We sell small electronic toys through gift shops and online sellers, and buyers keep asking for a palm-sized voice recording toy robot for children of six and up.
It joins a range that already has an infrared handset, and must work with it.

1. Volume: 200,000 a year.
2. Size: at most 60 mm wide, 90 mm high and 40 mm deep with the arms hanging. Mass at most 50 g.
3. Play: it records and replays a voice, lights its eyes and drives. The child can pose the arms, and they stay put.
4. Driving: the handset has two drive buttons, forward and turn. We want at least 0.12 m/s on tables and smooth floors, and a turn to any heading inside a 120 mm circle, without toppling.
5. Handset: 38 kHz signal, 940 nm light, used from 5 m away indoors.
6. It also serves as a loudspeaker for a music player, whose lead ends in a 2.5 mm plug, 11 mm long.
7. Power: 3.7 V nominal, 1.5 hours of mixed play, recharged within an hour from a micro USB B lead. Plug grips measure up to 10.6 x 8.5 mm.
8. Abuse: a hand pressing on the head with 20 N, arms twisted round and round, falls from a 0.8 m table.
9. Safety: EN 71 and EN 62115. The battery may be reached only with a tool.
10. Look: white body, dark head and arms, metallic red accents. The face looks closed and blank until the eyes light.
11. Cost: at most USD 4.50 ex works, without handset, leads and packing.
12. Maker: a toy factory with its own toolroom, plastics moulding, spraying, pad printing and assembly lines. Regular suppliers offer die casting, stamping, turned and headed parts, springs, rubber, blow moulding, plating, die cutting, circuit boards, motors and batteries.

**Design reasoning**

**What a tall toy on a small footprint has to bear**

The size limits leave a robot about 80 mm high on a skirt about 36 mm wide. I aim for 35 g and check loads at 40 g, or 0.4 N. Driving takes little force. The harder cases are a child's 20 N on the head, a stalled motor, and toppling.

I estimate the centre of mass at 31 mm high and 7 mm ahead of the axle. The toy then tips backward at 9.81 x 7/31 = 2.2 m/s². Reaching 0.14 m/s in 0.3 s needs only 0.5 m/s², so the motor gets a soft start. Switched on at full torque, it could rear up.

**Two drive buttons, one motor**

Two motors, one per wheel, would steer both ways and reverse. They also need a second gear train and a second motor bridge, for commands the handset cannot send. At USD 4.50 I choose one motor.

The right wheel is pressed on the axle. The left runs free and is driven through a ratchet hub. Forward, both wheels pull. When the motor reverses, the hub's arms click over and the right wheel runs back.

The clicking drags the left wheel with an estimated 0.9 mN m. The floor holds that wheel with about 0.11 N x 7 mm = 0.8 mN m at a friction of 1, so the left wheel could be dragged backward too. A sprung pawl therefore locks it against reverse, and the robot swings round it. With a track of 23.4 mm it would turn about 0.9 times a second at driving speed. With the arms straight forward it sweeps a circle of about 102 mm.

**64 to 1 under a 7 mm axle**

The motor is a 6 x 12 mm coreless one, run at about 12,000 rpm by pulse width. Tyres 14 mm across then need about 64 to 1: 187.5 rpm gives 0.137 m/s.

At module 0.3, a single worm wheel of 64 teeth, or two spur stages of 8 to 1, needs a wheel 19 mm across. That would dig into the floor under an axle 7 mm high. Three stages of 8 to 32 teeth keep every wheel at 10 mm.

At 73 % efficiency the axle gets 0.055 x 64 x 0.73 = 2.6 mN m running and 6.5 stalled. Starting takes 0.02 N, a 5 degree slope 0.035 N, and I allow 0.04 N for rolling. Together that is about 0.1 N at the tyre, or 0.7 mN m. Stalled, the last mesh carries 6.5/4.8 = 1.35 N.

The motor pinion and compound gears are nylon, which fills small teeth; the axle gear is acetal. The teeth are long, but overlap is only about 1.2, so the shaft centres must be true. The axle and both gear pins lie in half-round seats at one height, shared by chassis and cover, and the cover nips the motor on its saddles.

**Standing on three points**

A hard acetal roller 16.7 mm ahead of the axle carries 7/16.7, or two fifths, of the weight. A fixed skid there would be cheaper, but it would rub all the time under a tall body and could make it buck. The crowned roller rolls ahead and slips sideways in a turn. A skid behind the axle hangs 0.3 mm above the floor and only limits rocking.

When a hand presses on the head, nearly all 20 N can reach the wheels, about 10 N each if the hand is central. The axle pushes up into the cover, whose two screws pull on the chassis. The chassis rim bears on ribs in the skirt. The free wheel's tyre stands 5.4 mm outside its bearing, so the 1.5 mm axle sees 54 N mm / 0.33 mm³ = 163 MPa, under the 300 or so at which cold-drawn C10C yields. A press right over that wheel doubles it to 326, so the axle needs a stronger steel.

**A chest stacked from front to back**

Speaker, battery and circuit board share the chest. From the front come the grille, the 20 x 4 mm speaker, a foam pad squeezed to 1.4 mm, a 7 mm pouch cell, a 1.2 mm cover and the upright board, with its sockets facing the back. The pad can give 0.6 mm more if the cell swells. The cover keeps the cell off the board's solder pins.

A cylindrical cell 44 mm long, lying across, would leave about 6 mm a side for the arms within 60 mm; they need 9.5. Standing above the drive, it would push the crown to about 90 mm, with nothing to spare, on a toy that already tips easily.

The cell holds 180 mAh. Motor, two lamps and electronics draw up to 60 + 40 + 30 = 130 mA, the speaker up to 450 more at its peaks, and 1.5 hours allows a mean of 120, so mixed play must include pauses. If its mean, still to be worked out, is higher, the cell must grow. Charging at 0.28 A takes 39 minutes plus the tail, so about 45. The charger works only between 2 and 44 °C at the cell.

**Shells that part through the shoulders**

A left and right split would run a seam down the face and through the chest. I part the body front and back, on the line of the shoulders. The arm pegs and the neck lie in half seats and are trapped as the shells close. No mould for the body shells needs a slide, which also serves the price.

Each arm peg carries a greased O-ring, squeezed 15 % between peg and seat. A plain moulded friction fit costs less, but its grip would scatter with every shrinkage change. An arm needs about 0.3 mN m to stay up; I expect 3 to 10. There are no stops, so twisting an arm round loads the peg only with this friction.

The neck has flats and does not turn, so its five wires never twist.

**A blank face that lets infrared through**

Holes for lamps and receiver would spoil the closed look. Both head shells are clear polycarbonate with a smoke dye that passes 940 nm. Two 3 mm blue lamps and the 38 kHz receiver sit on a small board behind the face.

**How 200,000 a year shapes the pieces**

- Body shells, arms, chassis and covers are injection moulded ABS. The arms are cored from the side toward the body.
- Grille and belly panel are ABS, sprayed red before fitting and held by staked pegs, so they need no screws.
- Wheels, roller and pawl are acetal, for smooth running on steel. Tyres are moulded TPE, stretched over a rib.
- The axle is cold headed. Turning its five steps would waste steel and time. The pins are cut from wire, and the pawl spring is coiled from 0.2 mm stainless wire.
- The microphone's sleeve is pressed silicone.
- Motor, cell, speaker, microphone, lamps, receiver, sockets, plugs, switch, O-rings and screws are bought.

**Wires and assembly**

Everything wired stays in the front shell, so the rear shell lifts off free. The leads end in plugs of 2, 3, 4 and 5 pins, and none fits the wrong socket.

The drive is built first, as a unit, from above; only the roller enters from below. The head is closed round its board. The front shell gets its trim from the front, then lies face down and takes the speaker, microphone, pad, cell and cell cover. Drive, head, arms and main board follow, then the plugs, the cell's last. The rear shell closes with four of the toy's ten identical screws. Service runs the same way backward, as far as the cell; the speaker and motor are glued and the trim is staked.

**Check against the brief**

- Volume: the processes suit 200,000 a year; mould cavities and assembly times are to be worked out.
- Size: met; about 53 wide, 80 high and 36 deep, within 60, 90 and 40.
- Mass: met by estimate, 35 to 40 g of 50.
- Speed: met by calculation, 0.137 m/s against 0.12.
- Turning circle: met by calculation, within 120 mm; about 102 mm, or up to 108 if the left wheel first rolls back by one of the pawl's eight teeth. Toppling: to be tested. On a slope that falls toward a front corner it rocks onto its hem at about 10 degrees, and turning relies on the soft start.
- Holding the arms' pose: to be tested.
- Voice recording, replay and eye lamps: provided for, but the main board's chips are not drawn; sound and brightness to be tested.
- Infrared range of 5 m: to be tested through the tinted face, and from behind, where the head board shades the receiver; if that fails, it needs a second one.
- Player plug: met, the jack takes 11 mm. Charging plug: met by calculation. The largest grip reaches 9.6 mm sideways from the middle of the socket panel and 4.25 mm below the socket. A recess of 19 x 17 mm would overlap it by 0.1 to 0.15 mm and might keep the plug from going fully home. The recess is therefore 20 x 18 mm, which leaves 0.4 mm at the side and 0.35 mm below. Its lower corners are rounded by only 0.5 mm, to clear a square grip, and are to be tested with that grip. The charge lamp's slot rises past it.
- Voltage: met, 3.7 V. Play time: to be tested; loud music shortens it. Charging: about 45 minutes by estimate, against an hour; the tail is still to be timed.
- 20 N press: by calculation the axle holds a central one, but yields under one over the left wheel until its steel is changed; an off-centre press, shells and gear case to be tested. Twisted arms: no stop to break; wear of the O-rings to be tested. Falls: to be tested.
- Safety: the cell is behind screws; both standards to be tested.
- Look: white and dark met; the red paint isn't specified as metallic yet; whether the tint hides the board and wires is to be tested.
- Cost: not costed; quotes must be added up against USD 4.50 before tooling. One motor, slide-free shells, staked trim and a headed axle serve it.

I accept two weak spots. The gear case clears the floor by only 0.6 mm and the skid by 0.3, so rugs are out. The robot turns one way only, and at driving speed it would be hard to aim. The turn button therefore runs the motor at a lower pulse width, to be found by trial: slow enough to aim, strong enough to click the hub over. The gears also tolerate little error: centres 0.15 mm too wide use up the teeth's overlap. That stays open: the spread of the moulded seats has to be worked out against it before the moulds are cut.

design.py (build123d, millimetres) builds the pieces and their assembly, and ends with product, the parts list, where each made piece names the folder of its shop programs. Its other words: bodies: what moves as one, the first standing still; joins: how the copies of a body hold; joints: a tree, each at 0 in the pose drawn; holds_by: the pair that keeps a setting, or hand, or load; stops: copies that meet at the end of a range; couples: gears, screws, belts and cables; followers: pushed along until they touch; rolls: how it runs on the floor; springs: their two ends; cables: drawn only; order: each copy with the way it comes from, and how far; show: about six seconds of the product at work; along: threaded on before the wire is fixed; in_place: wound, tied or threaded where it sits; limbs: a latch, tab or flap that bends as part of its piece; yearly: how many are made in a year; spec: the ratings, loads, sizes and flows of such a product; turn: leaves its place by turning; drives: what moves each axis. Part 1 of 2:

FILE: design.py
"""Infrared voice recording toy robot. It faces -y, and its two body shells part at y = 0."""

import functools
import math
from bisect import bisect
from itertools import accumulate

from build123d import *


FRONT, REAR = -1, 1  # the way along y in which a shell leaves its mould
DRAFT = 0.6
SKIN_DRAFT = 1.5
PAST = 1.0  # the body's lofts run this far past the parting

# Body
WALL = 1.6
HEM_Z, TOP_Z, TOP_WALL = 1.3, 52.5, 1.4
TORSO = [  # z, half width, depth in front, depth behind, fullness in front, fullness behind
    (1.0, 17.6, 18.0, 13.8, 2.9, 4.0),
    (3.0, 18.0, 18.4, 14.2, 2.9, 4.0),
    (10.0, 17.4, 17.9, 13.7, 3.0, 4.0),
    (18.0, 16.6, 17.1, 13.2, 3.0, 3.6),
    (24.0, 16.4, 17.5, 13.1, 4.0, 3.4),
    (31.0, 16.5, 17.9, 13.1, 5.2, 3.3),
    (38.5, 16.6, 18.0, 13.1, 3.6, 3.0),
    (43.0, 16.4, 17.4, 11.8, 2.5, 2.5),
    (46.0, 14.7, 15.2, 9.8, 2.0, 2.1),
    (47.7, 13.3, 13.2, 8.8, 1.9, 2.1),
    (49.4, 13.8, 10.6, 10.2, 1.7, 3.6),
    (51.2, 14.0, 7.6, 10.6, 1.6, 4.2),
    (52.8, 13.6, 4.9, 9.4, 1.6, 4.2),
]
LEDGE = [(8.5, 0.0), (12.8, 0.7), (14.6, 2.6)]  # x, and how far the ledges beside the neck fall from the top
STRAP = [  # z, inner x, outer x, depth in front
    (36.5, 8.8, 12.2, 15.0),
    (40.0, 8.5, 12.9, 17.3),
    (43.0, 8.4, 13.0, 16.4),
    (46.2, 8.5, 12.8, 13.7),
    (49.6, 8.6, 12.7, 9.6),
    (51.6, 8.7, 12.7, 6.0),
    (53.0, 8.8, 12.4, 2.8),
]
YOKE_Z, YOKE_STEP = 49.2, 0.6  # the raised band between the straps, under the neck
LIPS, LIP_H, LIP_T, LIP_GAP = [(5.0, 15.2), (22.0, 32.6)], 1.0, 0.7, 0.05
LEAD_IN = 0.3  # on all that meets as the shells close
CHEST_Z, RING_R, RING_Y, BEAD_R, BEAD_Y = 30.5, 14.5, -18.9, 12.7, -20.1
GRILLE_R, GRILLE_Y, GRILLE_RIM, GRILLE_DOME = 9.7, -18.2, 1.1, 2.3
GRILLE_BAND_R, SPOKE_W, SPOKE_H, HOLE_CIRCLE, HOLE_D = 7.4, 3.0, 0.45, 4.4, 1.5
SEAT_T, SOUND_R, GRILLE_PEG_R = 1.2, 5.9, 7.7
PEG_D, PEG_PLAY, STAKE_D, STAKE_H = 1.6, 0.2, 2.4, 0.5
BELLY_Z, BELLY_W, BELLY_H, BELLY_Y, BELLY_T = 8.9, 19.6, 9.3, -18.7, 1.2
BELLY_CURVE, BELLY_LEAN, BELLY_RIM, BELLY_GROOVE_X, BELLY_DIMPLE_Z = 50.0, 4.5, 0.9, 3.7, 3.6
BELLY_PEG_Z, BELLY_BOSS_Y = 2.0, -15.9
MIC_HOLE_Z, MIC_HOLE_D = 46.0, 2.0

# Fastening
SCREW_D, SCREW_L, SCREW_HEAD_D, SCREW_HEAD_H = 1.7, 6.0, 3.2, 1.4
PILOT_D, CLEAR_D, BOSS_D, WELL_D, WELL_FLOOR = 1.35, 1.9, 3.6, 3.6, 1.3
TUBE_D = WELL_D + 2
HEAD_PILOT_D = 1.35  # at its floor, and 1.5 at its mouth: PC takes a wider pilot than ABS
LOW_SCREW, HIGH_SCREW = (13.0, 18.6), (8.8, 45.3)  # x, z
SHELL_SCREWS = [(way * x, z) for x, z in (LOW_SCREW, HIGH_SCREW) for way in (-1, 1)]

# Head
HEAD_Y, NECK_R, NECK_Z = 2.0, 5.8, 52.55
HEAD_SEAM = (0.0, 14.9, 73.6, 80.0, 47.2, 1.7, 2.4)
FACE = [  # distance from the seam, x and z of the brow, crown z, keel z, bulge of the cheek, radius of the brow
    HEAD_SEAM,
    (3.0, 13.8, 73.3, 79.6, 48.9, 1.3, 1.7),
    (6.0, 12.0, 72.4, 78.6, 51.5, 0.9, 1.1),
    (9.0, 9.8, 71.0, 76.8, 54.8, 0.55, 0.7),
    (11.5, 7.3, 69.5, 74.5, 58.2, 0.3, 0.6),
    (13.6, 4.6, 67.9, 71.7, 61.5, 0.2, 0.5),
    (15.0, 2.2, 66.6, 68.6, 63.8, 0.1, 0.4),
    (15.6, 0.7, 65.8, 66.4, 65.0, 0.04, 0.2),
]
SKULL = [  # the same for the back of the head
    HEAD_SEAM,
    (3.0, 14.6, 73.5, 79.9, 47.9, 1.9, 2.5),
    (6.0, 13.8, 73.3, 79.4, 50.0, 2.1, 2.6),
    (9.0, 11.7, 72.8, 78.1, 54.4, 1.9, 2.5),
    (11.2, 8.3, 72.1, 76.1, 59.8, 1.3, 2.0),
    (12.4, 4.5, 71.3, 73.6, 65.0, 0.65, 1.2),
    (12.8, 1.0, 70.6, 71.1, 69.2, 0.14, 0.3),
]
BROW = [  # the ridge from each temple to the nose: x, distance from the seam, z, radius
    (13.0, 0.7, 73.1, 0.5),
    (12.6, 3.0, 73.0, 0.9),
    (11.1, 6.0, 72.2, 0.9),
    (9.1, 9.0, 70.9, 0.85),
    (6.7, 11.4, 69.5, 0.8),
    (4.1, 13.4, 67.9, 0.7),
    (1.9, 14.7, 66.6, 0.6),
    (0.7, 15.0, 65.9, 0.3),
]
HEAD_CENTRE_Z, HEAD_HOLLOW = 69.0, 0.89
SPIGOT_W, SPIGOT_L, SPIGOT_WALL, NECK_FLANGE_W, NECK_FLANGE_T = 8.0, 9.0, 1.3, 10.4, 1.2
HEAD_SCREWS, NECK_PINS, PIN_D = [(-5.8, 72.2), (5.8, 72.2)], [(-4.3, 54.3), (4.3, 54.3)], 1.3
EYE_X, EYE_Z, EYE_D, EYE_L = 7.4, 67.2, 3.0, 5.3
RECEIVER_Z, RECEIVER_PIN_Z, LEAD_PITCH = 71.0, 65.6, 2.54

# Arms, each in its own frame: x down the arm, y forward, z outward from the shoulder
SHOULDER_X, SHOULDER_Z = 16.8, 38.7
RIGHT_POSE, LEFT_POSE = 27, 52  # degrees forward from plumb
COLLAR_R, COLLAR_T, COLLAR_MID, HAND_MID = 5.6, 1.8, 0.9, 4.5
LIMB = [  # x, back edge, front edge, inner face, outer face, widest line
    (-4.9, -0.4, 0.4, 0.6, 1.5, COLLAR_MID),
    (-4.3, -2.3, 2.3, 0.4, 4.6, COLLAR_MID),
    (-2.6, -4.1, 4.1, 0.3, 7.6, COLLAR_MID),
    (0.0, -4.8, 4.8, 0.3, 9.1, COLLAR_MID),
    (3.0, -4.9, 4.4, 0.3, 9.5, COLLAR_MID),
    (6.4, -4.5, 3.6, 0.3, 9.1, COLLAR_MID),
    (9.5, -3.5, 3.4, 0.9, 8.1, 3.0),
    (12.7, -2.4, 2.9, 1.8, 7.2, HAND_MID),
    (15.5, -1.9, 2.5, 2.5, 6.5, HAND_MID),
    (19.0, -0.6, 2.8, 3.3, 5.7, HAND_MID),
]
WRIST, HAND_TURN = 14.5, 35
PALM = [  # along the hand, lower edge, upper edge, half thickness
    (0.3, -0.9, 0.9, 0.8),
    (1.8, -2.7, 2.0, 1.8),
    (4.6, -5.0, 3.2, 2.05),
    (8.5, -6.0, 4.3, 2.05),
    (12.0, -6.0, 4.7, 2.0),
    (14.4, -5.0, 3.8, 1.6),
    (15.7, -2.6, 1.4, 0.6),
]
FINGERS = [((10.0, 2.0), 16, 11.4), ((11.0, -0.9), 5, 10.5), ((11.0, -3.8), -7, 10.3)]  # root, spread, length
FINGER_R, HAND_PAD, HAND_PAD_SIZE, HAND_PAD_H = 1.75, (7.8, -0.3), (4.3, 3.3), 2.5
KNUCKLE_AT, KNUCKLE_R, KNUCKLE_H = 3.6, 1.3, 2.1  # along each finger
ARM_POCKET = [(-0.5, 9.6, 3.8, 2.3), (3.5, 9.4, 3.5, 2.0), (5.8, 8.5, 2.4, 1.5), (7.0, 7.6, 1.1, 0.8)]  # z, x, half length, half width
ARM_SEAT_D, ARM_PEG_D, ARM_CORE_D, ARM_SEAT_X, ARM_LAND_R = 9.3, 7.6, 3.8, 14.0, 5.8
O_RING_BORE, O_RING_CORD, O_RING_GROOVE = 7.5, 1.0, 1.3  # greased, squeezed by 15 % between peg and seat
ARM_FLANGE_R, ARM_FLANGE_T, ARM_JOURNAL = 5.3, 1.6, 0.9
ARM_PEG_L = SHOULDER_X - ARM_SEAT_X + 0.1

# Drive: three stages of 8 to 32 teeth, 64 to 1
MODULE, PINION_TEETH, WHEEL_TEETH, SHIFT, BACKLASH = 0.3, 8, 32, 0.4, 0.06
PINION_TIP_R, WHEEL_TIP_R, TIP_GAP = 1.58, 5.03, 0.07  # long teeth: contact ratio 1.2 with all play taken up, 1.0 at centres 0.15 too wide
CENTRES = MODULE * (PINION_TEETH + WHEEL_TEETH) / 2
STAGE = WHEEL_TEETH / PINION_TEETH
GEAR_W, PINION_W, GEAR_GAP, END_PLAY = 1.4, 2.0, 0.4, 0.1
THRUST_D, THRUST_H, GATE_RECESS_R, GATE_RECESS_H = 1.7, 0.2, (1.8, 3.7), 0.35
GEAR_L = PINION_W + GEAR_W + 2 * THRUST_H
TYRE_R, TYRE_X, TYRE_W, RIM_R, RIM_RIB, TREADS = 7.0, 10.4, 2.6, 5.6, (0.4, 0.9), 24
TYRE_STRETCH, ARCH_GAP = 0.15, 0.55
AXLE_Y, AXLE_Z, AXLE_D, AXLE_L, AXLE_TIGHT, HUB_D = 3.5, TYRE_R, 1.5, 28.0, 0.06, 3.4
AXLE_SEAT_D, AXLE_TIP_D, AXLE_COLLAR_D, AXLE_COLLAR_T = 1.8, 1.2, 2.8, 0.4
SECOND_Y, FIRST_Y = AXLE_Y - CENTRES, AXLE_Y - 2 * CENTRES
MOTOR_ANGLE, MOTOR_D, MOTOR_L, SHAFT_D, SHAFT_L = 70, 6.0, 12.0, 0.8, 3.8
TUNNEL_R, SHAFT_FLAT = MOTOR_D / 2 - 0.02, 0.15  # the cover nips the motor on its saddles
MOTOR_Y = FIRST_Y + CENTRES * math.cos(math.radians(MOTOR_ANGLE))
MOTOR_Z = AXLE_Z + CENTRES * math.sin(math.radians(MOTOR_ANGLE))
SECOND_X = -8.5
FIRST_X, AXLE_GEAR_X = SECOND_X + GEAR_W + GEAR_GAP, SECOND_X + AXLE_COLLAR_T
BAY_X, BAY_WALL, BAY_R, CASE_T, CASE_CORNER = (SECOND_X - END_PLAY, FIRST_X + GEAR_L + END_PLAY), 1.35, 5.3, 1.1, 1.2
BAY_OUT = (BAY_X[0] - BAY_WALL, BAY_X[1] + BAY_WALL)
MOTOR_X = BAY_OUT[1] + 0.1
GEAR_PIN_D, GEAR_PIN_L, PIVOT_D, PIVOT_L, MESH_PLAY, RUNNING = 0.8, 7.4, 1.0, 5.0, 0.07, 0.1
BEARING_X, CHEEK_X, HOOD_END = (3.9, 6.3), (8.7, 10.0), 8.8
SADDLE_X, COVER_SCREWS, DECK_T, SPIGOT_H, COVER_BOSS_H = (1.0, 7.6), [(4.7, -12.6), (2.3, 8.3)], 1.2, 0.5, 2.2
PLATE_Z, PLATE_T, GROOVE_DEPTH = 2.6, 1.1, 1.1
ROLLER_Y, ROLLER_R, ROLLER_W, ROLLER_HUB_D = -13.2, 3.0, 2.4, 2.4
ROLLER_WELL, ROLLER_RECESS_R = ROLLER_W / 2 + END_PLAY, (ROLLER_HUB_D / 2, 2.35)
SKID_Y, SKID_GAP = 9.5, 0.3
WEB_T, CLUTCH_TEETH, CLUTCH_R, CLUTCH_ARM = 0.9, 12, (4.0, 4.4), (3.2, 0.55, 52)  # arm: radius, thickness, half its arc
CLUTCH_W = 1.4
DRIVE_HUB_X, RATCHET_X = BAY_OUT[0] - END_PLAY, TYRE_X + WEB_T + END_PLAY  # the axle's two shoulders
BACKSTOP_TEETH, BACKSTOP_R, BACKSTOP_ANGLE = 8, (2.2, 3.4), 55
PAWL_REACH, PAWL_HUB_R, PAWL_BACK, PAWL_LIFT = 5.6, 1.4, 2.4, 20  # a low back keeps the spring's line ahead of the pin over the whole lift
PAWL_X, PAWL_Y, PAWL_T = BEARING_X[1] + END_PLAY, AXLE_Y + PAWL_REACH, CHEEK_X[0] - BEARING_X[1] - 2 * END_PLAY
PAWL_PIN_X = CHEEK_X[1] - 0.55 - PIVOT_L / 2
SPRING_D, SPRING_WIRE, SPRING_COILS, SPRING_FREE, SPRING_L, SPRING_ARM = 2.2, 0.2, 12, 6.4, 4.8, 1.8
SPRING_AT = (PAWL_X + PAWL_T / 2, PAWL_Y - SPRING_ARM, AXLE_Z + PAWL_BACK)
SPRING_SEAT_Z = SPRING_AT[2] + SPRING_L

# Electrics
SPEAKER_D, SPEAKER_T, SPEAKER_Y = 20.0, 4.0, -16.0
PAD_W, PAD_T, PAD_R, PAD_SQUEEZE = 11.0, 2.0, 2.0, 0.6  # the pad can give as much again as the cell swells
CELL_W, CELL_H, CELL_T, CELL_Z, CELL_PLAY = 20.0, 22.0, 7.0, 29.6, 0.4  # a 702020 pouch, with 2 more for its protection board
CELL_Y = SPEAKER_Y + SPEAKER_T + PAD_T - PAD_SQUEEZE
POCKET_X, POCKET_Z, RIB_T = CELL_W / 2 + CELL_PLAY, (CELL_Z - CELL_H / 2 - CELL_PLAY, CELL_Z + CELL_H / 2 + CELL_PLAY), 1.0
SHELF_X, TOP_RIB_X, SIDE_WALL_Z = (4.8, 8.5), (6.2, 9.2), (22.0, 37.5)
LID_Y, LID_T, RAIL_H, EAR_T = CELL_Y + CELL_T, 1.2, 1.0, 1.2
MIC_D, MIC_T, MIC_Z, MIC_Y, SLEEVE_D, SLEEVE_LIP = 4.0, 1.5, 45.4, -10.6, 5.6, 0.9
BOARD_H, BOARD_T, BOARD_Y, BOARD_Z = 26.0, 0.8, 1.5, 29.0
BOARD_HALF, BOARD_WINGS_Z = (9.8, 14.4, 11.8), (21.9, 32.5)  # half width under, at and over its wings
BOARD_FRONT = BOARD_Y - BOARD_T
BOARD_SCREW_X, BOARD_PEG_Z, BOARD_PEG_D = 12.3, 26.2, 1.2
BOARD_SCREWS, BOARD_PEGS = ([(way * BOARD_SCREW_X, z) for way in (-1, 1)] for z in (CELL_Z, BOARD_PEG_Z))
PANEL_W, PANEL_H, PANEL_Y, PANEL_Z = 20.0, 18.0, 12.0, 28.4
PANEL_R = (0.5, 2.0)  # lower corners, nearly square for the grip of a micro USB B plug, and upper corners
USB_AT, JACK_AT, SWITCH_AT, SWITCH_THROW = (-4.3, 24.0), (5.9, 24.0), (0.0, 33.8), 2.0
CHARGE_LAMP_AT, CHARGE_SLOT_W, CHARGE_SLOT_H = (-4.3, 27.6), 1.4, 3.2
USB_LEGS = [(-3.3, 0), (3.3, 0)]
JACK_LEGS = [(-2.3, 1.6), (2.3, 1.6), (-2.3, -1.6), (2.3, -1.6)]
SWITCH_LEGS = [(-2.0, 0), (0, 0), (2.0, 0), (-4.1, 0), (4.1, 0)]  # three contacts, then the frame
LEG_HOLE_D, WIRE_HOLE_D, WIRE_D, WIRE_BEND = 0.8, 0.7, 0.55, 1.8
PLUG_PITCH, SOCKET_T, SOCKET_H, SOCKET_FLOOR, PLUG_H = 1.0, 2.9, 4.25, 1.3, 5.0  # JST SH, top entry
LOW_SOCKET_Z, HIGH_SOCKET_Z = 18.4, 39.3
SOCKETS = {  # pins, x, z; no two plugs are alike
    "Motor": (2, 3.2, LOW_SOCKET_Z),
    "Cell": (3, -3.3, LOW_SOCKET_Z),
    "Chest": (4, -4.3, HIGH_SOCKET_Z),
    "Head": (5, 4.2, HIGH_SOCKET_Z),
}
HEAD_PAD_Z = 61.6
HEAD_PADS = [(-3.6 + 1.8 * k, HEAD_PAD_Z) for k in range(5)]
HEAD_BOARD = [(5.0, 60.2), (9.3, 65.4), (9.3, 74.0), (5.0, 76.0)]  # one side of its outline

BELOW = (Align.CENTER, Align.CENTER, Align.MAX)
ABOVE = (Align.CENTER, Align.CENTER, Align.MIN)


def polar(radius, degrees):
    return radius * math.cos(math.radians(degrees)), radius * math.sin(math.radians(degrees))


def slope(degrees):
    return math.tan(math.radians(degrees))


def across(x, y=0.0, z=0.0):
    """A plane on a shaft: its axes are the product's y and z, and its normal is +x."""
    return Plane((x, y, z), x_dir=(0, 1, 0), z_dir=(1, 0, 0))


def pin(x, z, y0, y1, d, draft=DRAFT):
    """A round pin along y, d across at y0, that grows by the draft toward y1."""
    plane = Plane((x, y0, z), x_dir=(0.6, 0, 0.8), z_dir=(0, y1 - y0, 0))
    if not draft:
        return Solid.make_cylinder(d / 2, abs(y1 - y0), plane)
    return Solid.make_cone(d / 2, d / 2 + abs(y1 - y0) * slope(draft), abs(y1 - y0), plane)


def block(xs, zs, y0, y1, radius=0.0, draft=DRAFT):
    """A rib or pad along y, with its size at y0, that grows by the draft toward y1."""
    with BuildPart() as part:
        for y in (y0, y1):
            grow = abs(y - y0) * slope(draft)
            with BuildSketch(Plane.XZ.offset(-y)):
                with Locations((sum(xs) / 2, sum(zs) / 2)):
                    size = abs(xs[1] - xs[0]) + 2 * grow, abs(zs[1] - zs[0]) + 2 * grow
                    RectangleRounded(*size, radius + grow) if radius else Rectangle(*size)
        loft(ruled=True)
    return part.part


def wall(xs, ys, z0, z1, radius=0.0):
    """A wall along z, with its size at z0, that grows by the draft toward z1."""
    return Rot(90, 0, 0) * block(xs, (-ys[0], -ys[1]), z0, z1, radius)


def shaft(y, z, x0, x1, d):
    return Solid.make_cylinder(d / 2, x1 - x0, Plane((x0, y, z), x_dir=(0, 0.6, 0.8), z_dir=(1, 0, 0)))


def prism(x0, x1, corners):
    """An outline of y, z corners, drawn out along x."""
    with BuildPart() as part:
        with BuildSketch(across(x0)):
            Polygon(*corners, align=None)
        extrude(amount=x1 - x0, dir=(1, 0, 0))
    return part.part


# Skin


def even(rows, count):
    """Rows at even steps, on curves that pass through the given rows and never overshoot them."""
    steps = [math.hypot(b[0] - a[0], max(abs(v - u) for u, v in zip(a[1:4], b[1:4]))) for a, b in zip(rows, rows[1:])]
    rates = [[(v - u) / h for u, v in zip(a, b)] for a, b, h in zip(rows, rows[1:], steps)]
    slopes = [rates[0], *([2 * p * q / (p + q) if p * q > 0 else 0 for p, q in zip(a, b)] for a, b in zip(rates, rates[1:])), rates[-1]]
    out = []
    for i in range(count):
        s, k = i * sum(steps) / (count - 1), 0
        while k < len(steps) - 1 and s > steps[k]:
            s, k = s - steps[k], k + 1
        t, h = s / steps[k], steps[k]
        out.append([(1 + 2 * t) * (1 - t) ** 2 * a + t * (1 - t) ** 2 * h * p + t * t * (3 - 2 * t) * b + t * t * (t - 1) * h * q
                    for a, b, p, q in zip(rows[k], rows[k + 1], slopes[k], slopes[k + 1])])
    return out


def arch(plane, half, high, fullness):
    """Half a superellipse on the plane's x axis, leaning in by the draft. Fullness 2 is an ellipse, 6 nearly square."""
    lean = min(slope(SKIN_DRAFT) * abs(high), 0.3 * half)
    turns = [k * math.pi / 200 for k in range(201)]
    rise = [abs(math.sin(t)) ** (2 / fullness) if 0 < k < 200 else 0 for k, t in enumerate(turns)]
    fine = [Vector((half - lean * r) * math.copysign(abs(math.cos(t)) ** (2 / fullness), math.cos(t)), high * r) for t, r in zip(turns, rise)]
    run = [0, *accumulate((b - a).length for a, b in zip(fine, fine[1:]))]
    spots = [(bisect(run, s := run[-1] * k / 12) - 1, s) for k in range(1, 12)]
    points = [fine[0], *(fine[i] + (fine[i + 1] - fine[i]) * ((s - run[i]) / (run[i + 1] - run[i])) for i, s in spots), fine[-1]]
    ways = [Vector(-lean, way * high).normalized() * (run[-1] / 12) for way in (1, -1)]
    return plane * Edge.make_spline(points, ways, parameters=list(range(13)), scale=False)


def torso_rows(side, inset=0.0):
    """z, half width, depth and fullness of one shell's skin, or of a surface that lies inside it."""
    rows = even([(z, half, front, rear, nf, nr) for z, half, front, rear, nf, nr in TORSO], 34)
    pairs = [(rows[max(k - 1, 0)], rows[min(k + 1, len(rows) - 1)]) for k in range(len(rows))]
    less = lambda p, q, i: inset * math.hypot(1, (q[i] - p[i]) / (q[0] - p[0]))
    k = 2 if side == FRONT else 3
    return [(row[0], row[1] - less(p, q, 1), row[k] - less(p, q, k), row[k + 2]) for row, (p, q) in zip(rows, pairs)]


def torso_section(side, z, half, depth, fullness):
    grown = half / (1 - (PAST / (depth + PAST)) ** fullness) ** (1 / fullness)
    curve = arch(Plane((0, -side * PAST, z)), grown, side * (depth + PAST), fullness)
    return Wire([curve, Edge.make_line(curve @ 1, curve @ 0)])


@functools.cache
def torso(side, inset=0.0):
    return Solid.make_loft([torso_section(side, *row) for row in torso_rows(side, inset)])


def skirt_plan(side, z, inset):
    """One shell's half of the skirt's outline at the height of the chassis, less inset."""
    _, half, front, rear, nf, nr = TORSO[1]
    depth, fullness = (front, nf) if side == FRONT else (rear, nr)
    curve = arch(Plane.XY.offset(z), half - inset, side * (depth - inset), fullness - 0.1)
    return Face(Wire([curve, Edge.make_line(curve @ 1, curve @ 0)]))


def storey(side, bottom, top, start=0.0):
    """All that lies between a level bottom and the top with its falling ledges, on one side of the parting."""
    with BuildPart() as part:
        for y in (side * start, side * 25):
            lean = side * y * slope(DRAFT)
            (x0, z0), (x1, z1), (x2, z2) = [(x, top - fall - lean) for x, fall in LEDGE]
            with BuildSketch(Plane.XZ.offset(-y)):
                with BuildLine():
                    Spline((x0, z0), (x1, z1), (x2, z2), tangents=((1, 0), (0.3, -1)), tangent_scalars=(0.8, 0.8))
                    Polyline((x2, z2), (25, z2 - 1), (25, bottom + lean), (-25, bottom + lean), (-25, z2 - 1), (-x2, z2))
                    Spline((-x0, z0), (-x1, z1), (-x2, z2), tangents=((-1, 0), (-0.3, -1)), tangent_scalars=(0.8, 0.8))
                    Line((-x0, z0), (x0, z0))
                make_face()
        loft(ruled=True)
    return part.part


@functools.cache
def strap():
    """The raised strap that runs from the ledge beside the neck down to the chest ring."""
    wires = []
    for z, inner, outer, depth in even(STRAP, 12):
        with BuildSketch(Plane.XY.offset(z)) as section:
            lean = slope(SKIN_DRAFT) * depth
            Polygon((inner, 2 * PAST), (inner + lean, -depth), (outer - lean, 1.3 - depth), (outer, 2 * PAST), align=None)
            fillet(section.vertices().sort_by(Axis.Y)[0], 0.6)
            fillet(section.vertices().filter_by(lambda v: v.Y < 0).sort_by(Axis.X)[-1], 1.8)
        wires.append(section.sketch.face().outer_wire())
    return Solid.make_loft(wires)


def yoke():
    """The band that stands proud between the straps, with a sloping lower edge."""
    x, low = STRAP[4][1] + 1, YOKE_Z - YOKE_STEP
    return Pos(0, -YOKE_STEP, 0) * torso(FRONT) & prism(-x, x, [(-1, low - 2), (-14, YOKE_Z + 0.4), (-14, TOP_Z + 1), (-1, TOP_Z + 1)])


def shield(y, x, z, crown, keel, bulge, radius):
    """One section of the head: an arched crown over two cheeks that meet in a keel."""
    with BuildSketch() as section:
        with BuildLine():
            ThreePointArc((-x, z), (0, crown), (x, z))
            SagittaArc((x, z), (0, keel), bulge)
            SagittaArc((0, keel), (-x, z), bulge)
        make_face()
        fillet(section.vertices(), radius)
    return Plane.XZ.offset(-y) * section.sketch.face().outer_wire()


@functools.cache
def head(side, size=1.0):
    """The face or the back of the head; a size under 1 gives the room inside it."""
    height = lambda z: HEAD_CENTRE_Z + size * (z - HEAD_CENTRE_Z)
    return Solid.make_loft([shield(HEAD_Y + side * size * depth, size * x, height(z), height(crown), height(keel), size * bulge, size * radius)
                            for depth, x, z, crown, keel, bulge, radius in even(FACE if side == FRONT else SKULL, 14)])


@functools.cache
def brow():
    """The rounded ridge in which the forehead ends over one eye."""
    rows = even(BROW, 12)
    line = [Vector(x, HEAD_Y - depth, z) for x, depth, z, _ in rows]
    ways = [line[min(k + 1, len(line) - 1)] - line[max(k - 1, 0)] for k in range(len(line))]
    return Solid.make_loft([Wire.make_circle(row[3], Plane(at, x_dir=way.cross(Vector(0, 0, 1)), z_dir=way)) for row, at, way in zip(rows, line, ways)])


def oval(x, y0, y1, z0, z1, mid, fullness=2.0):
    """A closed section of the arm, widest at mid."""
    power = lambda v: math.copysign(abs(v) ** (2 / fullness), v)
    turns = [k * math.pi / 10 for k in range(20)]
    points = [(x, (y0 + y1) / 2 + (y1 - y0) / 2 * power(math.sin(t)), mid - (mid - z0 if math.cos(t) > 0 else z1 - mid) * power(math.cos(t))) for t in turns]
    return Wire([Edge.make_spline(points, periodic=True, parameters=list(range(21)))])


@functools.cache
def limb():
    sections = [[arch(across(x, (y0 + y1) / 2, mid), (y1 - y0) / 2, high - mid, 2.0) for high in (z1, z0)] for x, y0, y1, z0, z1, mid in even(LIMB, 22)]
    return Solid.make_loft([Wire(edges) for edges in sections])


@functools.cache
def palm():
    return Solid.make_loft([oval(x, y0, y1, HAND_MID - half, HAND_MID + half, HAND_MID, 2.4) for x, y0, y1, half in even(PALM, 14)])


def finger(length):
    with BuildPart() as part:
        with BuildSketch(Plane.XZ):
            with BuildLine():
                side = Spline((0, -0.75 * FINGER_R), (0.5 * length, -FINGER_R), (length - 1.2, -0.64 * FINGER_R), (length, 0), tangents=((1, -0.12), (0, 1)))
                Polyline(side @ 1, (0, 0), side @ 0)
            make_face()
        revolve(axis=Axis.X)
    return part.part


def belly_curve(back):
    """What lies behind the belly panel's curved face, or behind a face that far back from it."""
    drum = Solid.make_cylinder(BELLY_CURVE - back, 60, Plane((0, BELLY_CURVE, -30)))
    return Location((0, BELLY_Y, BELLY_Z), (-BELLY_LEAN, 0, 0)) * drum


def belly_outline(grow, y0=-20.0, y1=-15.6):
    with BuildPart() as part:
        with BuildSketch(Plane.XZ.offset(-y0)):
            with Locations((0, BELLY_Z)):
                SlotOverall(BELLY_W + 2 * grow, BELLY_H + 2 * grow)
        extrude(amount=y0 - y1)
    return part.part


# Body shells


def lip_bands(outer, inner, high, longer=0.0, lead=0.0):
    """Strips along both sides of the parting, between two depths under the skin; their tips lean in by lead."""
    bands = []
    for way in (-1, 1):
        for low, top in LIPS:
            edge = [(half, z) for z, half, _, _ in torso_rows(FRONT) if low <= z <= top]
            edge = [(edge[0][0], edge[0][1] - longer), *edge[1:-1], (edge[-1][0], edge[-1][1] + longer)]
            wires = []
            for y, less in ((0, 0), (high / 2, 0), (high, lead)) if lead else ((0, 0), (high, 0)):
                a, b = [Edge.make_spline([(way * (half - depth), y, z) for half, z in edge], parameters=[z for _, z in edge]) for depth in (outer + less, inner)]
                wires.append(Wire([a, Edge.make_line(a @ 1, b @ 1), b, Edge.make_line(b @ 0, a @ 0)]))
            bands.append(Solid.make_loft(wires, ruled=True))
    return bands


def neck_notch(side, bottom=TOP_Z - TOP_WALL - 0.5, top=TOP_Z + 1):
    """One shell's share of the flat-sided hole that keys the neck."""
    reach = abs(HEAD_Y + side * (SPIGOT_L / 2 + 0.1))
    half = SPIGOT_W / 2 + 0.1
    with BuildPart() as part:
        with BuildSketch(Plane.XY.offset(bottom)) as plan:
            lean = (reach + PAST) * slope(DRAFT)
            Polygon((-half - lean, -side * PAST), (half + lean, -side * PAST), (half, side * reach), (-half, side * reach), align=None)
            fillet(plan.vertices().filter_by(lambda v: side * v.Y > 0), 1.4)
        extrude(amount=top - bottom, dir=(0, 0, 1))
    return part.part


def arm_seats():
    """The bores for the pegs. Their mouths flare at the parting, so that the shells close over the O-rings without nipping them."""
    r, y, z = ARM_SEAT_D / 2, *polar(ARM_SEAT_D / 2 - 0.05, 66)
    flare = [(y, SHOULDER_Z + z) for y, z in ((y, z), (0, r + LEAD_IN), (-y, z), (-y, -z), (0, -r - LEAD_IN), (y, -z))]
    spans = [sorted((way * (ARM_SEAT_X - 1), way * (SHOULDER_X + 1))) for way in (-1, 1)]
    return [shaft(0, SHOULDER_Z, *xs, ARM_SEAT_D) + prism(*xs, flare) for xs in spans]


def arm_lands(side):
    """Flat rings on which the collars of the arms bear."""
    x = SHOULDER_X - END_PLAY - 8 * slope(DRAFT)
    return shaft(0, SHOULDER_Z, -SHOULDER_X, SHOULDER_X, 2 * ARM_LAND_R) & block((-x, x), (SHOULDER_Z - 8, SHOULDER_Z + 8), side * 8, -side * PAST)


def wheel_arches():
    """Pockets in the rear corners that clear the stretched tyres."""
    with BuildPart() as arch:
        Cylinder(TYRE_R + TYRE_STRETCH + ARCH_GAP, TYRE_W + 2 * ARCH_GAP)
        chamfer(arch.edges().filter_by(GeomType.CIRCLE), 0.4)
    return [across(way * (TYRE_X + TYRE_W / 2), AXLE_Y, AXLE_Z).location * Rot(0, 0, 180) * arch.part for way in (-1, 1)]


def hem_opening(side):
    """In front, two tongues of the hem lie under the ends of the roller's pin."""
    with BuildPart() as part:
        extrude(skirt_plan(side, 0, WALL + GROOVE_DEPTH), PLATE_Z + 0.5, dir=(0, 0, 1))
        if side == FRONT:
            x = PIVOT_L / 2 + 1
            add(block((-x, x), (-1, 5), ROLLER_Y + 0.1, -22), mode=Mode.SUBTRACT)
            add(block((-ROLLER_WELL, ROLLER_WELL), (0, PLATE_Z + 0.3), ROLLER_Y - ROLLER_R - 0.5, ROLLER_Y + 1))
    return part.part


def shell_room(side):
    """The room in a body shell, with the ribs that both shells have."""
    far, rib = side * 22, (PLATE_Z + PLATE_T + 0.1, PLATE_Z + PLATE_T + 1.1)
    with BuildPart() as room:
        add(torso(side, WALL))
        add(storey(side, PLATE_Z - 0.25, TOP_Z - TOP_WALL, start=-0.5), mode=Mode.INTERSECT)
        add(shaft(0, SHOULDER_Z, -ARM_SEAT_X + 0.1, ARM_SEAT_X - 0.1, 2 * ARM_FLANGE_R + 0.5))
        for way in (-1, 1):  # flat seats for the flanges of the arms
            add(block((way * (ARM_SEAT_X + 0.05), way * 20), (SHOULDER_Z - ARM_FLANGE_R - 0.4, SHOULDER_Z + ARM_FLANGE_R + 0.4), -side * PAST, far), mode=Mode.SUBTRACT)
        if side == FRONT:  # ribs over the rim of the chassis, at its sides and beside the roller
            for way in (-1, 1):
                add(block((way * 14.4, way * 20), rib, -2.5, far), mode=Mode.SUBTRACT)
                add(block((way * 2.0, way * 6.5), rib, WALL + GROOVE_DEPTH + 0.3 - TORSO[1][2], far), mode=Mode.SUBTRACT)
        else:
            add(block((-7, 7), rib, TORSO[1][3] - WALL - GROOVE_DEPTH, far), mode=Mode.SUBTRACT)
    return room.part


def chest_ring():
    with BuildPart() as part:
        with BuildSketch(Plane.XY.offset(CHEST_Z)) as profile:
            rim = GRILLE_R + 0.1
            Polygon((0, -9), (RING_R + 0.3, -9), (RING_R, RING_Y), (BEAD_R, RING_Y), (BEAD_R - 0.3, BEAD_Y), (rim + 0.7, BEAD_Y),
                    (rim + 0.05, GRILLE_Y - GRILLE_RIM), (rim, GRILLE_Y), (0, GRILLE_Y), align=None)
            fillet(profile.vertices().filter_by(lambda v: v.Y < BEAD_Y + 0.1 or (v.X > RING_R - 0.1 and v.Y < RING_Y + 0.1)), 0.9)
        revolve(axis=Axis((0, 0, CHEST_Z), (0, 1, 0)))
    return Location((0, 0, CHEST_Z), (0, 100, 0)) * Pos(0, 0, -CHEST_Z) * part.part


def grille_pegs():
    return [polar(GRILLE_PEG_R, 90 + 120 * k) for k in range(3)]


def make_front_shell():
    floor_y, far = GRILLE_Y + SEAT_T, -22
    ribs = [(SHELF_X, (POCKET_Z[0] - RIB_T, POCKET_Z[0])), (TOP_RIB_X, (POCKET_Z[1], POCKET_Z[1] + RIB_T))]
    with BuildPart() as room:
        add(shell_room(FRONT))
        add(pin(0, CHEST_Z, floor_y, -8, 2 * (RING_R - WALL)))
        # speaker ring with its ledge
        with BuildSketch(Plane.XY.offset(CHEST_Z)):
            r = SPEAKER_D / 2 + 0.1
            Polygon((r - 1, floor_y - 0.5), (r - 0.95, SPEAKER_Y), (r, SPEAKER_Y), (r + 0.03, SPEAKER_Y + 2.3), (r + 0.3, SPEAKER_Y + 2.6),
                    (r + 1, SPEAKER_Y + 2.6), (r + 1.06, floor_y - 0.5), align=None)
        revolve(axis=Axis((0, 0, CHEST_Z), (0, 1, 0)), mode=Mode.SUBTRACT)
        # microphone pocket, open to the small hole
        add(pin(0, MIC_Z, MIC_Y + SLEEVE_LIP + MIC_T, far, SLEEVE_D + 1.9) - pin(0, MIC_Z, far, 0, MIC_D - 0.6), mode=Mode.SUBTRACT)
        for way in (-1, 1):
            for (x, z), y in ((LOW_SCREW, PAST), (BOARD_SCREWS[1], BOARD_FRONT - EAR_T)):
                add(block((way * (x - BOSS_D / 2), way * 22), (z - BOSS_D / 2, z + BOSS_D / 2), y, far, radius=1.7), mode=Mode.SUBTRACT)
            add(pin(way * HIGH_SCREW[0], HIGH_SCREW[1], PAST, far, BOSS_D), mode=Mode.SUBTRACT)
            # the cell's pocket: side walls, and ribs under and over it, which also back the board
            add(block((way * (POCKET_X + 0.2), way * (POCKET_X + 0.2 + RIB_T)), SIDE_WALL_Z, LID_Y, far), mode=Mode.SUBTRACT)
            add([block([way * x for x in xs], zs, PAST, far) for xs, zs in ribs], mode=Mode.SUBTRACT)
        high = BELLY_PEG_Z + BOSS_D / 2
        add(block((-BOSS_D / 2, BOSS_D / 2), (BELLY_Z - high, BELLY_Z + high), BELLY_BOSS_Y, far, radius=1.7), mode=Mode.SUBTRACT)
    with BuildPart() as part:
        add(torso(FRONT))
        add(yoke())
        add([strap(), strap().mirror(Plane.YZ)])
        add(arm_lands(FRONT))
        add(chest_ring())
        add(belly_outline(BELLY_RIM, y1=-14.5) & belly_curve(0.2))
        add(storey(FRONT, HEM_Z, TOP_Z), mode=Mode.INTERSECT)
        add(room.part, mode=Mode.SUBTRACT)
        add([hem_opening(FRONT), neck_notch(FRONT), *arm_seats()], mode=Mode.SUBTRACT)
        add(belly_outline(0.1) - belly_curve(BELLY_T), mode=Mode.SUBTRACT)
        add(pin(0, MIC_Z, MIC_Y, MIC_Y + 4, SLEEVE_D - 0.2), mode=Mode.SUBTRACT)
        holes = [pin(0, MIC_HOLE_Z, far, MIC_Y, MIC_HOLE_D, 0), pin(0, CHEST_Z, far, SPEAKER_Y, 2 * SOUND_R, 0)]
        holes += [pin(x, CHEST_Z + z, far, SPEAKER_Y, PEG_D + PEG_PLAY, 0) for x, z in grille_pegs()]
        holes += [pin(0, BELLY_Z + way * BELLY_PEG_Z, far, BELLY_BOSS_Y + 1, PEG_D + PEG_PLAY, 0) for way in (-1, 1)]
        holes += [pin(x, z, -6, PAST, PILOT_D - 0.1) for x, z in SHELL_SCREWS]
        holes += [pin(x, z, -6.5, 0, PILOT_D - 0.1) for x, z in BOARD_SCREWS]
        add(holes, mode=Mode.SUBTRACT)
        add(lip_bands(WALL - LIP_T - 0.02, WALL - 0.02, LIP_H, lead=LEAD_IN))
        add([block([way * x for x in xs], (low + 0.02, top - 0.02), BOARD_FRONT, 0, draft=0) for xs, (low, top) in ribs for way in (-1, 1)])
    return part.part


def panel(grow, y0, y1):
    """The recess round the sockets, or the wall that backs it."""
    with BuildPart() as part:
        for y in (y0, y1):
            more = grow + abs(y - y0) * slope(3)
            with BuildSketch(Plane.XZ.offset(-y)) as plan:
                with Locations((0, PANEL_Z)):
                    Rectangle(PANEL_W + 2 * more, PANEL_H + 2 * more)
                fillet(plan.vertices().group_by(Axis.Y)[0], PANEL_R[0] + more)
                fillet(plan.vertices().group_by(Axis.Y)[-1], PANEL_R[1] + more)
        loft(ruled=True)
    return part.part


def make_rear_shell():
    far = 22
    with BuildPart() as room:
        add(shell_room(REAR))
        add(panel(1.2, PANEL_Y - TOP_WALL, far), mode=Mode.SUBTRACT)
        for way in (-1, 1):
            x, z = LOW_SCREW
            add(block((way * (x - TUBE_D / 2), way * 22), (z - TUBE_D / 2, z + TUBE_D / 2), -PAST, far, radius=2.7), mode=Mode.SUBTRACT)
            add(pin(way * HIGH_SCREW[0], HIGH_SCREW[1], -PAST, far, TUBE_D), mode=Mode.SUBTRACT)
    with BuildPart() as part:
        add(torso(REAR))
        add(arm_lands(REAR))
        add(storey(REAR, HEM_Z, TOP_Z), mode=Mode.INTERSECT)
        add(room.part, mode=Mode.SUBTRACT)
        add([hem_opening(REAR), neck_notch(REAR), *arm_seats(), panel(0, PANEL_Y, far)], mode=Mode.SUBTRACT)
        add(wheel_arches(), mode=Mode.SUBTRACT)
        add(lip_bands(WALL - LIP_T - 0.02 - LIP_GAP, WALL + 0.2, LIP_H + 2 * LIP_GAP, longer=2 * LIP_GAP), mode=Mode.SUBTRACT)
        add([pin(x, z, WELL_FLOOR, far, WELL_D) for x, z in SHELL_SCREWS], mode=Mode.SUBTRACT)
        add([pin(x, z, -PAST, WELL_FLOOR + 1, CLEAR_D, 0) for x, z in SHELL_SCREWS], mode=Mode.SUBTRACT)
        # windows for a micro USB B plug, the switch and the nose of a 2.5 mm jack, each flared on the inside
        mouth = PANEL_Y - TOP_WALL + 2 * LEAD_IN
        for (x, z), wide, high, radius in ((USB_AT, 8.0, 3.4, 0.8), (SWITCH_AT, 3.0 + SWITCH_THROW, 2.8, 0.3)):
            add([block((x - wide / 2, x + wide / 2), (z - high / 2, z + high / 2), mouth, y, radius, draft) for y, draft in ((PANEL_Y + 1, 0), (mouth - 1, 30))], mode=Mode.SUBTRACT)
        add([pin(*JACK_AT, mouth, y, 4.4, draft) for y, draft in ((PANEL_Y + 1, 0), (mouth - 1, 30))], mode=Mode.SUBTRACT)
        # the charge lamp's slot rises past the grip of a micro USB B plug, which may be 10.6 x 8.5
        x, z = CHARGE_LAMP_AT
        with BuildSketch(Plane.XZ.offset(-PANEL_Y - 1)):
            with Locations((x, z + (CHARGE_SLOT_H - CHARGE_SLOT_W) / 2)):
                SlotOverall(CHARGE_SLOT_H, CHARGE_SLOT_W, rotation=90)
        extrude(amount=TOP_WALL + 2, mode=Mode.SUBTRACT)
    return part.part


def make_cell_cover():
    """Shuts the cell in its pocket, away from the board's pins. The board lies on its two ears, and the same screws hold both."""
    half, back, ear_y = POCKET_X - 0.05, LID_Y + LID_T, BOARD_FRONT - EAR_T
    low, top = POCKET_Z[0] + 0.15, POCKET_Z[1] - 0.15
    ear = (BOARD_PEG_Z - 1.4, CELL_Z + 2.2)
    with BuildPart() as part:
        add(block((-half, half), (low, top), back, LID_Y, radius=1.0, draft=0))
        chamfer(part.edges().group_by(Axis.Y)[0], LEAD_IN)
        for way in (-1, 1):
            rail = (way * (half - LID_T), way * half)
            add(block(rail, (low + 1.2, top - 1.2), back + RAIL_H, back, draft=0))
            add(block(rail, ear, BOARD_FRONT, back, draft=0))
            add(block((rail[0], way * (BOARD_SCREW_X + 2.1)), ear, BOARD_FRONT, ear_y, radius=0.8, draft=0))
        add([pin(x, z, BOARD_Y + 0.6, BOARD_FRONT, BOARD_PEG_D - 0.1, 2) for x, z in BOARD_PEGS])
        chamfer(part.edges().group_by(Axis.Y)[-1], 0.25)
        add([pin(x, z, ear_y - 1, BOARD_Y, CLEAR_D, 0) for x, z in BOARD_SCREWS], mode=Mode.SUBTRACT)
        x = SOCKETS["Cell"][1] + 1  # notch for the cell's leads
        add(block((x - 2, x + 2), (low - 2, low + 2.2), LID_Y - 1, back + 1, radius=0.8, draft=0), mode=Mode.SUBTRACT)
    return part.part


# Trim


def peg(length, staked):
    """A peg that hangs from z = 0, with its head as staked, or straight with the same volume."""
    with BuildPart() as part:
        Cylinder(PEG_D / 2, length + (0 if staked else STAKE_H * (STAKE_D / PEG_D) ** 2), align=BELOW)
        if staked:
            with Locations((0, 0, -length)):
                Cylinder(STAKE_D / 2, STAKE_H, align=BELOW)
    return part.part


def dome(radius, rim, apex, bottom=0.0):
    with BuildPart() as part:
        with BuildSketch(Plane.XZ):
            with BuildLine():
                crown = TangentArc((0, apex), (radius, rim), tangent=(1, 0))
                Polyline(crown @ 1, (radius, bottom), (0, bottom), crown @ 0)
            make_face()
        revolve(axis=Axis.Z)
    return part.part


def make_chest_grille(staked=True):
    with BuildPart() as spokes:
        with BuildSketch(Plane.XY.offset(0.5)):
            with PolarLocations(GRILLE_R / 2, 3, start_angle=90):
                Rectangle(GRILLE_R + 1, SPOKE_W)
        extrude(amount=4)
        add(dome(GRILLE_R - 0.05, GRILLE_RIM + SPOKE_H, GRILLE_DOME + SPOKE_H), mode=Mode.INTERSECT)
    with BuildPart() as part:
        add(dome(GRILLE_R, GRILLE_RIM + 0.2, GRILLE_DOME + 0.2))
        # the three fields lie a step under the outer band
        add(Solid.make_cylinder(GRILLE_BAND_R, 5) - dome(GRILLE_R, GRILLE_RIM - 0.1, GRILLE_DOME - 0.1, -1), mode=Mode.SUBTRACT)
        add(spokes.part)
        add(dome(SOUND_R, 0.6, GRILLE_DOME - 1.25, -1), mode=Mode.SUBTRACT)
        with BuildSketch():
            Circle(HOLE_D / 2 + 0.1)
            with PolarLocations(HOLE_CIRCLE, 6, start_angle=90):
                Circle(HOLE_D / 2)
        extrude(amount=5, mode=Mode.SUBTRACT)
        with Locations(*grille_pegs()):
            add(peg(SEAT_T, staked))
    return part.part


def make_belly_panel(staked=True):
    lean = Location((0, BELLY_Y, BELLY_Z), (-BELLY_LEAN, 0, 0))
    with BuildPart() as part:
        add(belly_outline(0))
        add(belly_curve(0), mode=Mode.INTERSECT)
        add(belly_curve(BELLY_T), mode=Mode.SUBTRACT)
        fillet(part.faces().sort_by(Axis.Y)[0].edges(), 0.4)
        sag = BELLY_GROOVE_X ** 2 / (2 * BELLY_CURVE)
        for way in (-1, 1):
            add(lean * Solid.make_cylinder(0.7, 12, Plane((way * BELLY_GROOVE_X, sag - 0.4, -6), x_dir=(0, -1, 0), z_dir=(0, 0, 1))), mode=Mode.SUBTRACT)
            add(lean * Solid.make_cone(0.55, 0.3, 0.45, Plane((0, -0.2, way * BELLY_DIMPLE_Z), z_dir=(0, 1, 0))), mode=Mode.SUBTRACT)
            root = BELLY_Y + BELLY_T - 0.4
            add(Plane((0, root, BELLY_Z + way * BELLY_PEG_Z), z_dir=(0, -1, 0)).location * peg(BELLY_BOSS_Y - root, staked))
    return part.part


# Head


def neck(side):
    """Half the neck: a round collar, a flat-sided spigot and the flange that lies under the top of the body."""
    top = TOP_Z - TOP_WALL - 0.1
    with BuildPart() as part:
        with Locations(Location((0, HEAD_Y, NECK_Z), -side * 90)):
            Cylinder(NECK_R, 8, align=ABOVE)
        chamfer(part.edges().sort_by(Axis.Z)[0], LEAD_IN)
        add(neck_plan(side, NECK_FLANGE_W, SPIGOT_L, top - NECK_FLANGE_T, top))
        end = HEAD_Y + side * SPIGOT_L / 2  # a ramp leads the flange under the top of the body
        add(prism(-NECK_R, NECK_R, [(end - side * 2.5, top + 0.04), (end + side * 0.5, top + 0.04), (end + side * 0.5, top - 2 * LEAD_IN)]), mode=Mode.SUBTRACT)
        add(neck_plan(side, SPIGOT_W, SPIGOT_L, top - NECK_FLANGE_T, NECK_Z))
    return part.part


def neck_plan(side, width, length, z0, z1):
    lean = length / 2 * slope(2 * DRAFT)
    with BuildPart() as part:
        with BuildSketch(Plane((0, HEAD_Y, z0))) as plan:
            Polygon((-width / 2, -side * 0.2), (width / 2, -side * 0.2), (width / 2 - lean, side * length / 2), (lean - width / 2, side * length / 2), align=None)
            fillet(plan.vertices().filter_by(lambda v: side * v.Y > 0), 1.5)
        extrude(amount=z1 - z0, dir=(0, 0, 1))
    return part.part


def neck_passage(side, bottom=48.0):
    return neck_plan(side, SPIGOT_W - 2 * SPIGOT_WALL, SPIGOT_L - 2 * SPIGOT_WALL, bottom, 60)


def head_half(side):
    post_y, post_d = (HEAD_Y - BOARD_T, BOSS_D) if side == FRONT else (HEAD_Y, TUBE_D)
    with BuildPart() as room:
        add(head(side, HEAD_HOLLOW))
        add(block((-20, 20), (NECK_Z + 3.2, 90), HEAD_Y + side * 20, HEAD_Y - side), mode=Mode.INTERSECT)
        add([pin(x, z, post_y, HEAD_Y + side * 20, post_d) for x, z in HEAD_SCREWS], mode=Mode.SUBTRACT)
    with BuildPart() as part:
        add(head(side))
        if side == FRONT:
            add([brow(), brow().mirror(Plane.YZ)])
        add(block((-20, 20), (NECK_Z + 0.45, 90), HEAD_Y + side * 20, HEAD_Y - side), mode=Mode.INTERSECT)
        add(neck(side))
        split(bisect_by=Plane((0, HEAD_Y, 0), z_dir=(0, side, 0)))
        add([room.part, neck_passage(side)], mode=Mode.SUBTRACT)
    return part.part


def lens(play=0.0, draft=0.0):
    """The body of an eye lamp, or the room for it."""
    r = EYE_D / 2 + play
    with BuildPart() as part:
        with BuildSketch(Plane.XZ) as profile:
            Polygon((0, 0), (r + EYE_L * slope(draft), 0), (r, EYE_L + play), (0, EYE_L + play), align=None)
            fillet(profile.vertices().group_by(Axis.Y)[-1].sort_by(Axis.X)[-1], r - 0.05)
        revolve(axis=Axis.Z)
    return part.part


def make_face_shell():
    with BuildPart() as part:
        add(head_half(FRONT))
        # a blind seat for each lamp, pilots for the screws that clamp the board, and pins in the neck
        add([facing(FRONT, way * EYE_X, HEAD_Y - BOARD_T, EYE_Z) * lens(0.15, draft=1) for way in (-1, 1)], mode=Mode.SUBTRACT)
        add([pin(x, z, HEAD_Y - 8.5, HEAD_Y, HEAD_PILOT_D) for x, z in HEAD_SCREWS], mode=Mode.SUBTRACT)
        add([pin(x, z, HEAD_Y + 1.4, HEAD_Y, PIN_D, 1) for x, z in NECK_PINS])
    return part.part


def make_rear_head_shell():
    with BuildPart() as part:
        add(head_half(REAR))
        add([pin(x, z, HEAD_Y + 1.8, HEAD_Y - PAST, PIN_D + 0.1, 1) for x, z in NECK_PINS], mode=Mode.SUBTRACT)
        add([pin(x, z, HEAD_Y + WELL_FLOOR, HEAD_Y + 20, WELL_D) for x, z in HEAD_SCREWS], mode=Mode.SUBTRACT)
        add([pin(x, z, HEAD_Y - PAST, HEAD_Y + WELL_FLOOR + 1, CLEAR_D, 0) for x, z in HEAD_SCREWS], mode=Mode.SUBTRACT)
    return part.part

# Arms


@functools.cache
def make_right_arm():
    hand = Location((WRIST, 0, 0), HAND_TURN)
    with BuildPart() as pocket:
        for z, x, long, wide in ARM_POCKET:
            with BuildSketch(Plane((x, -0.2, z))):
                Ellipse(long, wide)
        loft()
    with BuildPart() as pad:
        with BuildSketch(Plane((*HAND_PAD, HAND_MID + 0.5))):
            Ellipse(*HAND_PAD_SIZE)
        extrude(amount=HAND_PAD_H - 0.5)
        fillet(pad.edges().sort_by(Axis.Z)[-1], 0.35)
    with BuildPart() as part:
        Cylinder(COLLAR_R, COLLAR_T, align=ABOVE, rotation=(0, 0, 150))
        fillet(part.edges().filter_by(GeomType.CIRCLE), 0.55)
        add(limb())
        add(hand * palm())
        for root, spread, length in FINGERS:
            place = hand * Location((*root, HAND_MID), spread)
            add(place * finger(length))
            add(place * Solid.make_sphere(KNUCKLE_R, Plane((KNUCKLE_AT, 0, KNUCKLE_H - KNUCKLE_R), x_dir=(0, 0, -1), z_dir=(1, 0, 0))))
        add(hand * pad.part)
        add(hand * Solid.make_sphere(9, Plane((HAND_PAD[0], -0.8, HAND_MID - 10.2), z_dir=(0, 1, 0), x_dir=(0, 0, -1))), mode=Mode.SUBTRACT)
        # the peg: a journal on each side of the O-ring's groove, and a round flange
        with BuildSketch(Plane.YZ) as peg:
            journal, neck, end = ARM_SEAT_D / 2 - 0.1, ARM_PEG_D / 2, -ARM_PEG_L - ARM_FLANGE_T
            near, far = -ARM_JOURNAL, -ARM_JOURNAL - O_RING_GROOVE
            Polygon((0, 0), (0, end), (ARM_FLANGE_R - 2 * LEAD_IN, end), (ARM_FLANGE_R, end + 2 * LEAD_IN), (ARM_FLANGE_R, -ARM_PEG_L), (journal, -ARM_PEG_L),
                    (journal, far), (neck, far), (neck, near), (journal, near), (journal, 0), align=None)
            fillet(peg.vertices().filter_by(lambda v: abs(v.X - neck) < 0.01), 0.3)
        revolve(axis=Axis.Z)
        with Locations((0, 0, end)):
            Cone(ARM_CORE_D / 2, ARM_CORE_D / 2 - 0.4, 11.3, align=ABOVE, mode=Mode.SUBTRACT)
        add(pocket.part, mode=Mode.SUBTRACT)
    return part.part


def make_left_arm():
    with BuildPart() as part:
        add(make_right_arm())
        mirror(about=Plane.XZ, mode=Mode.REPLACE)
    return part.part


def make_o_ring():
    with BuildPart() as part:
        Torus((O_RING_BORE + O_RING_CORD) / 2, O_RING_CORD / 2)
    return part.part


# Drive


@functools.cache
def gear_outline(teeth):
    """Involute teeth of 20 degrees, the first on the x axis. The pinions are shifted out and the wheels in."""
    shift = SHIFT if teeth == PINION_TEETH else -SHIFT
    pitch = MODULE * teeth / 2
    tip, other = (PINION_TIP_R, WHEEL_TIP_R) if teeth == PINION_TEETH else (WHEEL_TIP_R, PINION_TIP_R)
    base, root = pitch * math.cos(math.radians(20)), CENTRES - other - TIP_GAP
    involute = lambda r: math.tan(a := math.acos(min(base / r, 1))) - a
    thick = MODULE * (math.pi / 2 + 2 * shift * slope(20)) - BACKLASH / 2
    half = lambda r: math.degrees(thick / (2 * pitch) + involute(pitch) - involute(r))
    with BuildSketch() as tooth:
        with BuildLine():
            for way in (-1, 1):
                ThreePointArc(*(polar(r, way * half(r)) for r in (base, (base + tip) / 2, tip)))
            ThreePointArc(*(polar(tip, way * half(tip)) for way in (-1, 0, 1)))
            Polyline(polar(base, half(base)), polar(0.9 * root, half(base)), polar(0.9 * root, -half(base)), polar(base, -half(base)))
        make_face()
    with BuildSketch() as outline:
        Circle(root)
        with PolarLocations(0, teeth):
            add(tooth.sketch)
    return outline.sketch


def bore(d, z0, z1, lead=0.12):
    """A hole along z with a lead-in at each end."""
    with BuildPart() as part:
        with BuildSketch(Plane.XZ):
            Polygon((0, z0), (d / 2 + lead, z0), (d / 2, z0 + lead), (d / 2, z1 - lead), (d / 2 + lead, z1), (0, z1), align=None)
        revolve(axis=Axis.Z)
    return part.part


def make_pinion():
    with BuildPart() as part:
        extrude(gear_outline(PINION_TEETH), PINION_W, dir=(0, 0, 1))
        add(bore(SHAFT_D - 0.01, 0, PINION_W), mode=Mode.SUBTRACT)
        # the light press only centres it: a flat carries the torque, and the walls of the case keep it on the shaft
        with Locations((0, SHAFT_D / 2 - SHAFT_FLAT, 0)):
            Box(SHAFT_D, 0.3, PINION_W - 0.3, align=(Align.CENTER, Align.MIN, Align.MIN))
    return part.part


def gate_recess(face, radii=GATE_RECESS_R):
    """A ring sunk in a wheel's face, so that the gate's stub stays clear of the next wheel or wall."""
    inner, outer = radii
    with BuildPart() as part:
        with BuildSketch(Plane.XZ):
            Polygon((inner, face), (inner + 0.2, face - GATE_RECESS_H), (outer - 0.2, face - GATE_RECESS_H), (outer, face), align=None)
        revolve(axis=Axis.Z)
    return part.part


def make_compound_gear():
    """A thrust collar stands out at each end."""
    with BuildPart() as part:
        Cylinder(THRUST_D / 2, GEAR_L, align=ABOVE)
        extrude(Pos(0, 0, THRUST_H) * gear_outline(PINION_TEETH), PINION_W, dir=(0, 0, 1))
        extrude(Pos(0, 0, THRUST_H + PINION_W) * gear_outline(WHEEL_TEETH), GEAR_W, dir=(0, 0, 1))
        add([gate_recess(GEAR_L - THRUST_H), bore(GEAR_PIN_D + MESH_PLAY, 0, GEAR_L, 0.08)], mode=Mode.SUBTRACT)
    return part.part


def make_axle_gear():
    with BuildPart() as part:
        extrude(gear_outline(WHEEL_TEETH), GEAR_W, dir=(0, 0, 1))
        add([gate_recess(GEAR_W), bore(AXLE_SEAT_D - AXLE_TIGHT, 0, GEAR_W)], mode=Mode.SUBTRACT)
    return part.part


def rod(d, length):
    with BuildPart() as part:
        Cylinder(d / 2, length)
        chamfer(part.edges().filter_by(GeomType.CIRCLE), d / 8)
    return part.part


def axle_profile():
    """Radius and place along the axle. Gear, drive wheel and ratchet hub each stop on a shoulder, and pass only what is thinner than their bores."""
    end, lead = AXLE_L / 2, 0.2
    steps = [(AXLE_D, lead - end, DRIVE_HUB_X), (AXLE_SEAT_D, DRIVE_HUB_X, SECOND_X), (AXLE_COLLAR_D, SECOND_X, AXLE_GEAR_X),
             (AXLE_SEAT_D, AXLE_GEAR_X, AXLE_GEAR_X + GEAR_W - 0.1), (AXLE_D, AXLE_GEAR_X + GEAR_W + 0.1, RATCHET_X), (AXLE_TIP_D, RATCHET_X, end - lead)]
    return [(0, -end), (AXLE_D / 2 - lead, -end), *((d / 2, x) for d, *xs in steps for x in xs), (AXLE_TIP_D / 2 - lead, end), (0, end)]


def make_axle():
    with BuildPart() as part:
        with BuildSketch(Plane.XZ):
            Polygon(*axle_profile(), align=None)
        revolve(axis=Axis.Z)
    return part.part


def make_gear_pin():
    return rod(GEAR_PIN_D, GEAR_PIN_L)


def make_pivot_pin():
    return rod(PIVOT_D, PIVOT_L)


def make_roller():
    """Carries the front. Its hard, crowned tread rolls ahead and slips sideways in a turn."""
    side = ROLLER_W / 2 - THRUST_H
    with BuildPart() as part:
        with BuildSketch(Plane.XZ):
            with BuildLine():
                tread = ThreePointArc((ROLLER_R - 0.5, -side), (ROLLER_R, 0), (ROLLER_R - 0.5, side))
                Polyline(tread @ 1, (0, side), (0, -side), tread @ 0)
            make_face()
        revolve(axis=Axis.Z)
        recess = gate_recess(side, ROLLER_RECESS_R)  # on both sides, so that it goes in either way round
        add([recess, recess.mirror(Plane.XY)], mode=Mode.SUBTRACT)
        Cylinder(ROLLER_HUB_D / 2, ROLLER_W)
        add(bore(PIVOT_D + RUNNING, -ROLLER_W / 2, ROLLER_W / 2), mode=Mode.SUBTRACT)
    return part.part
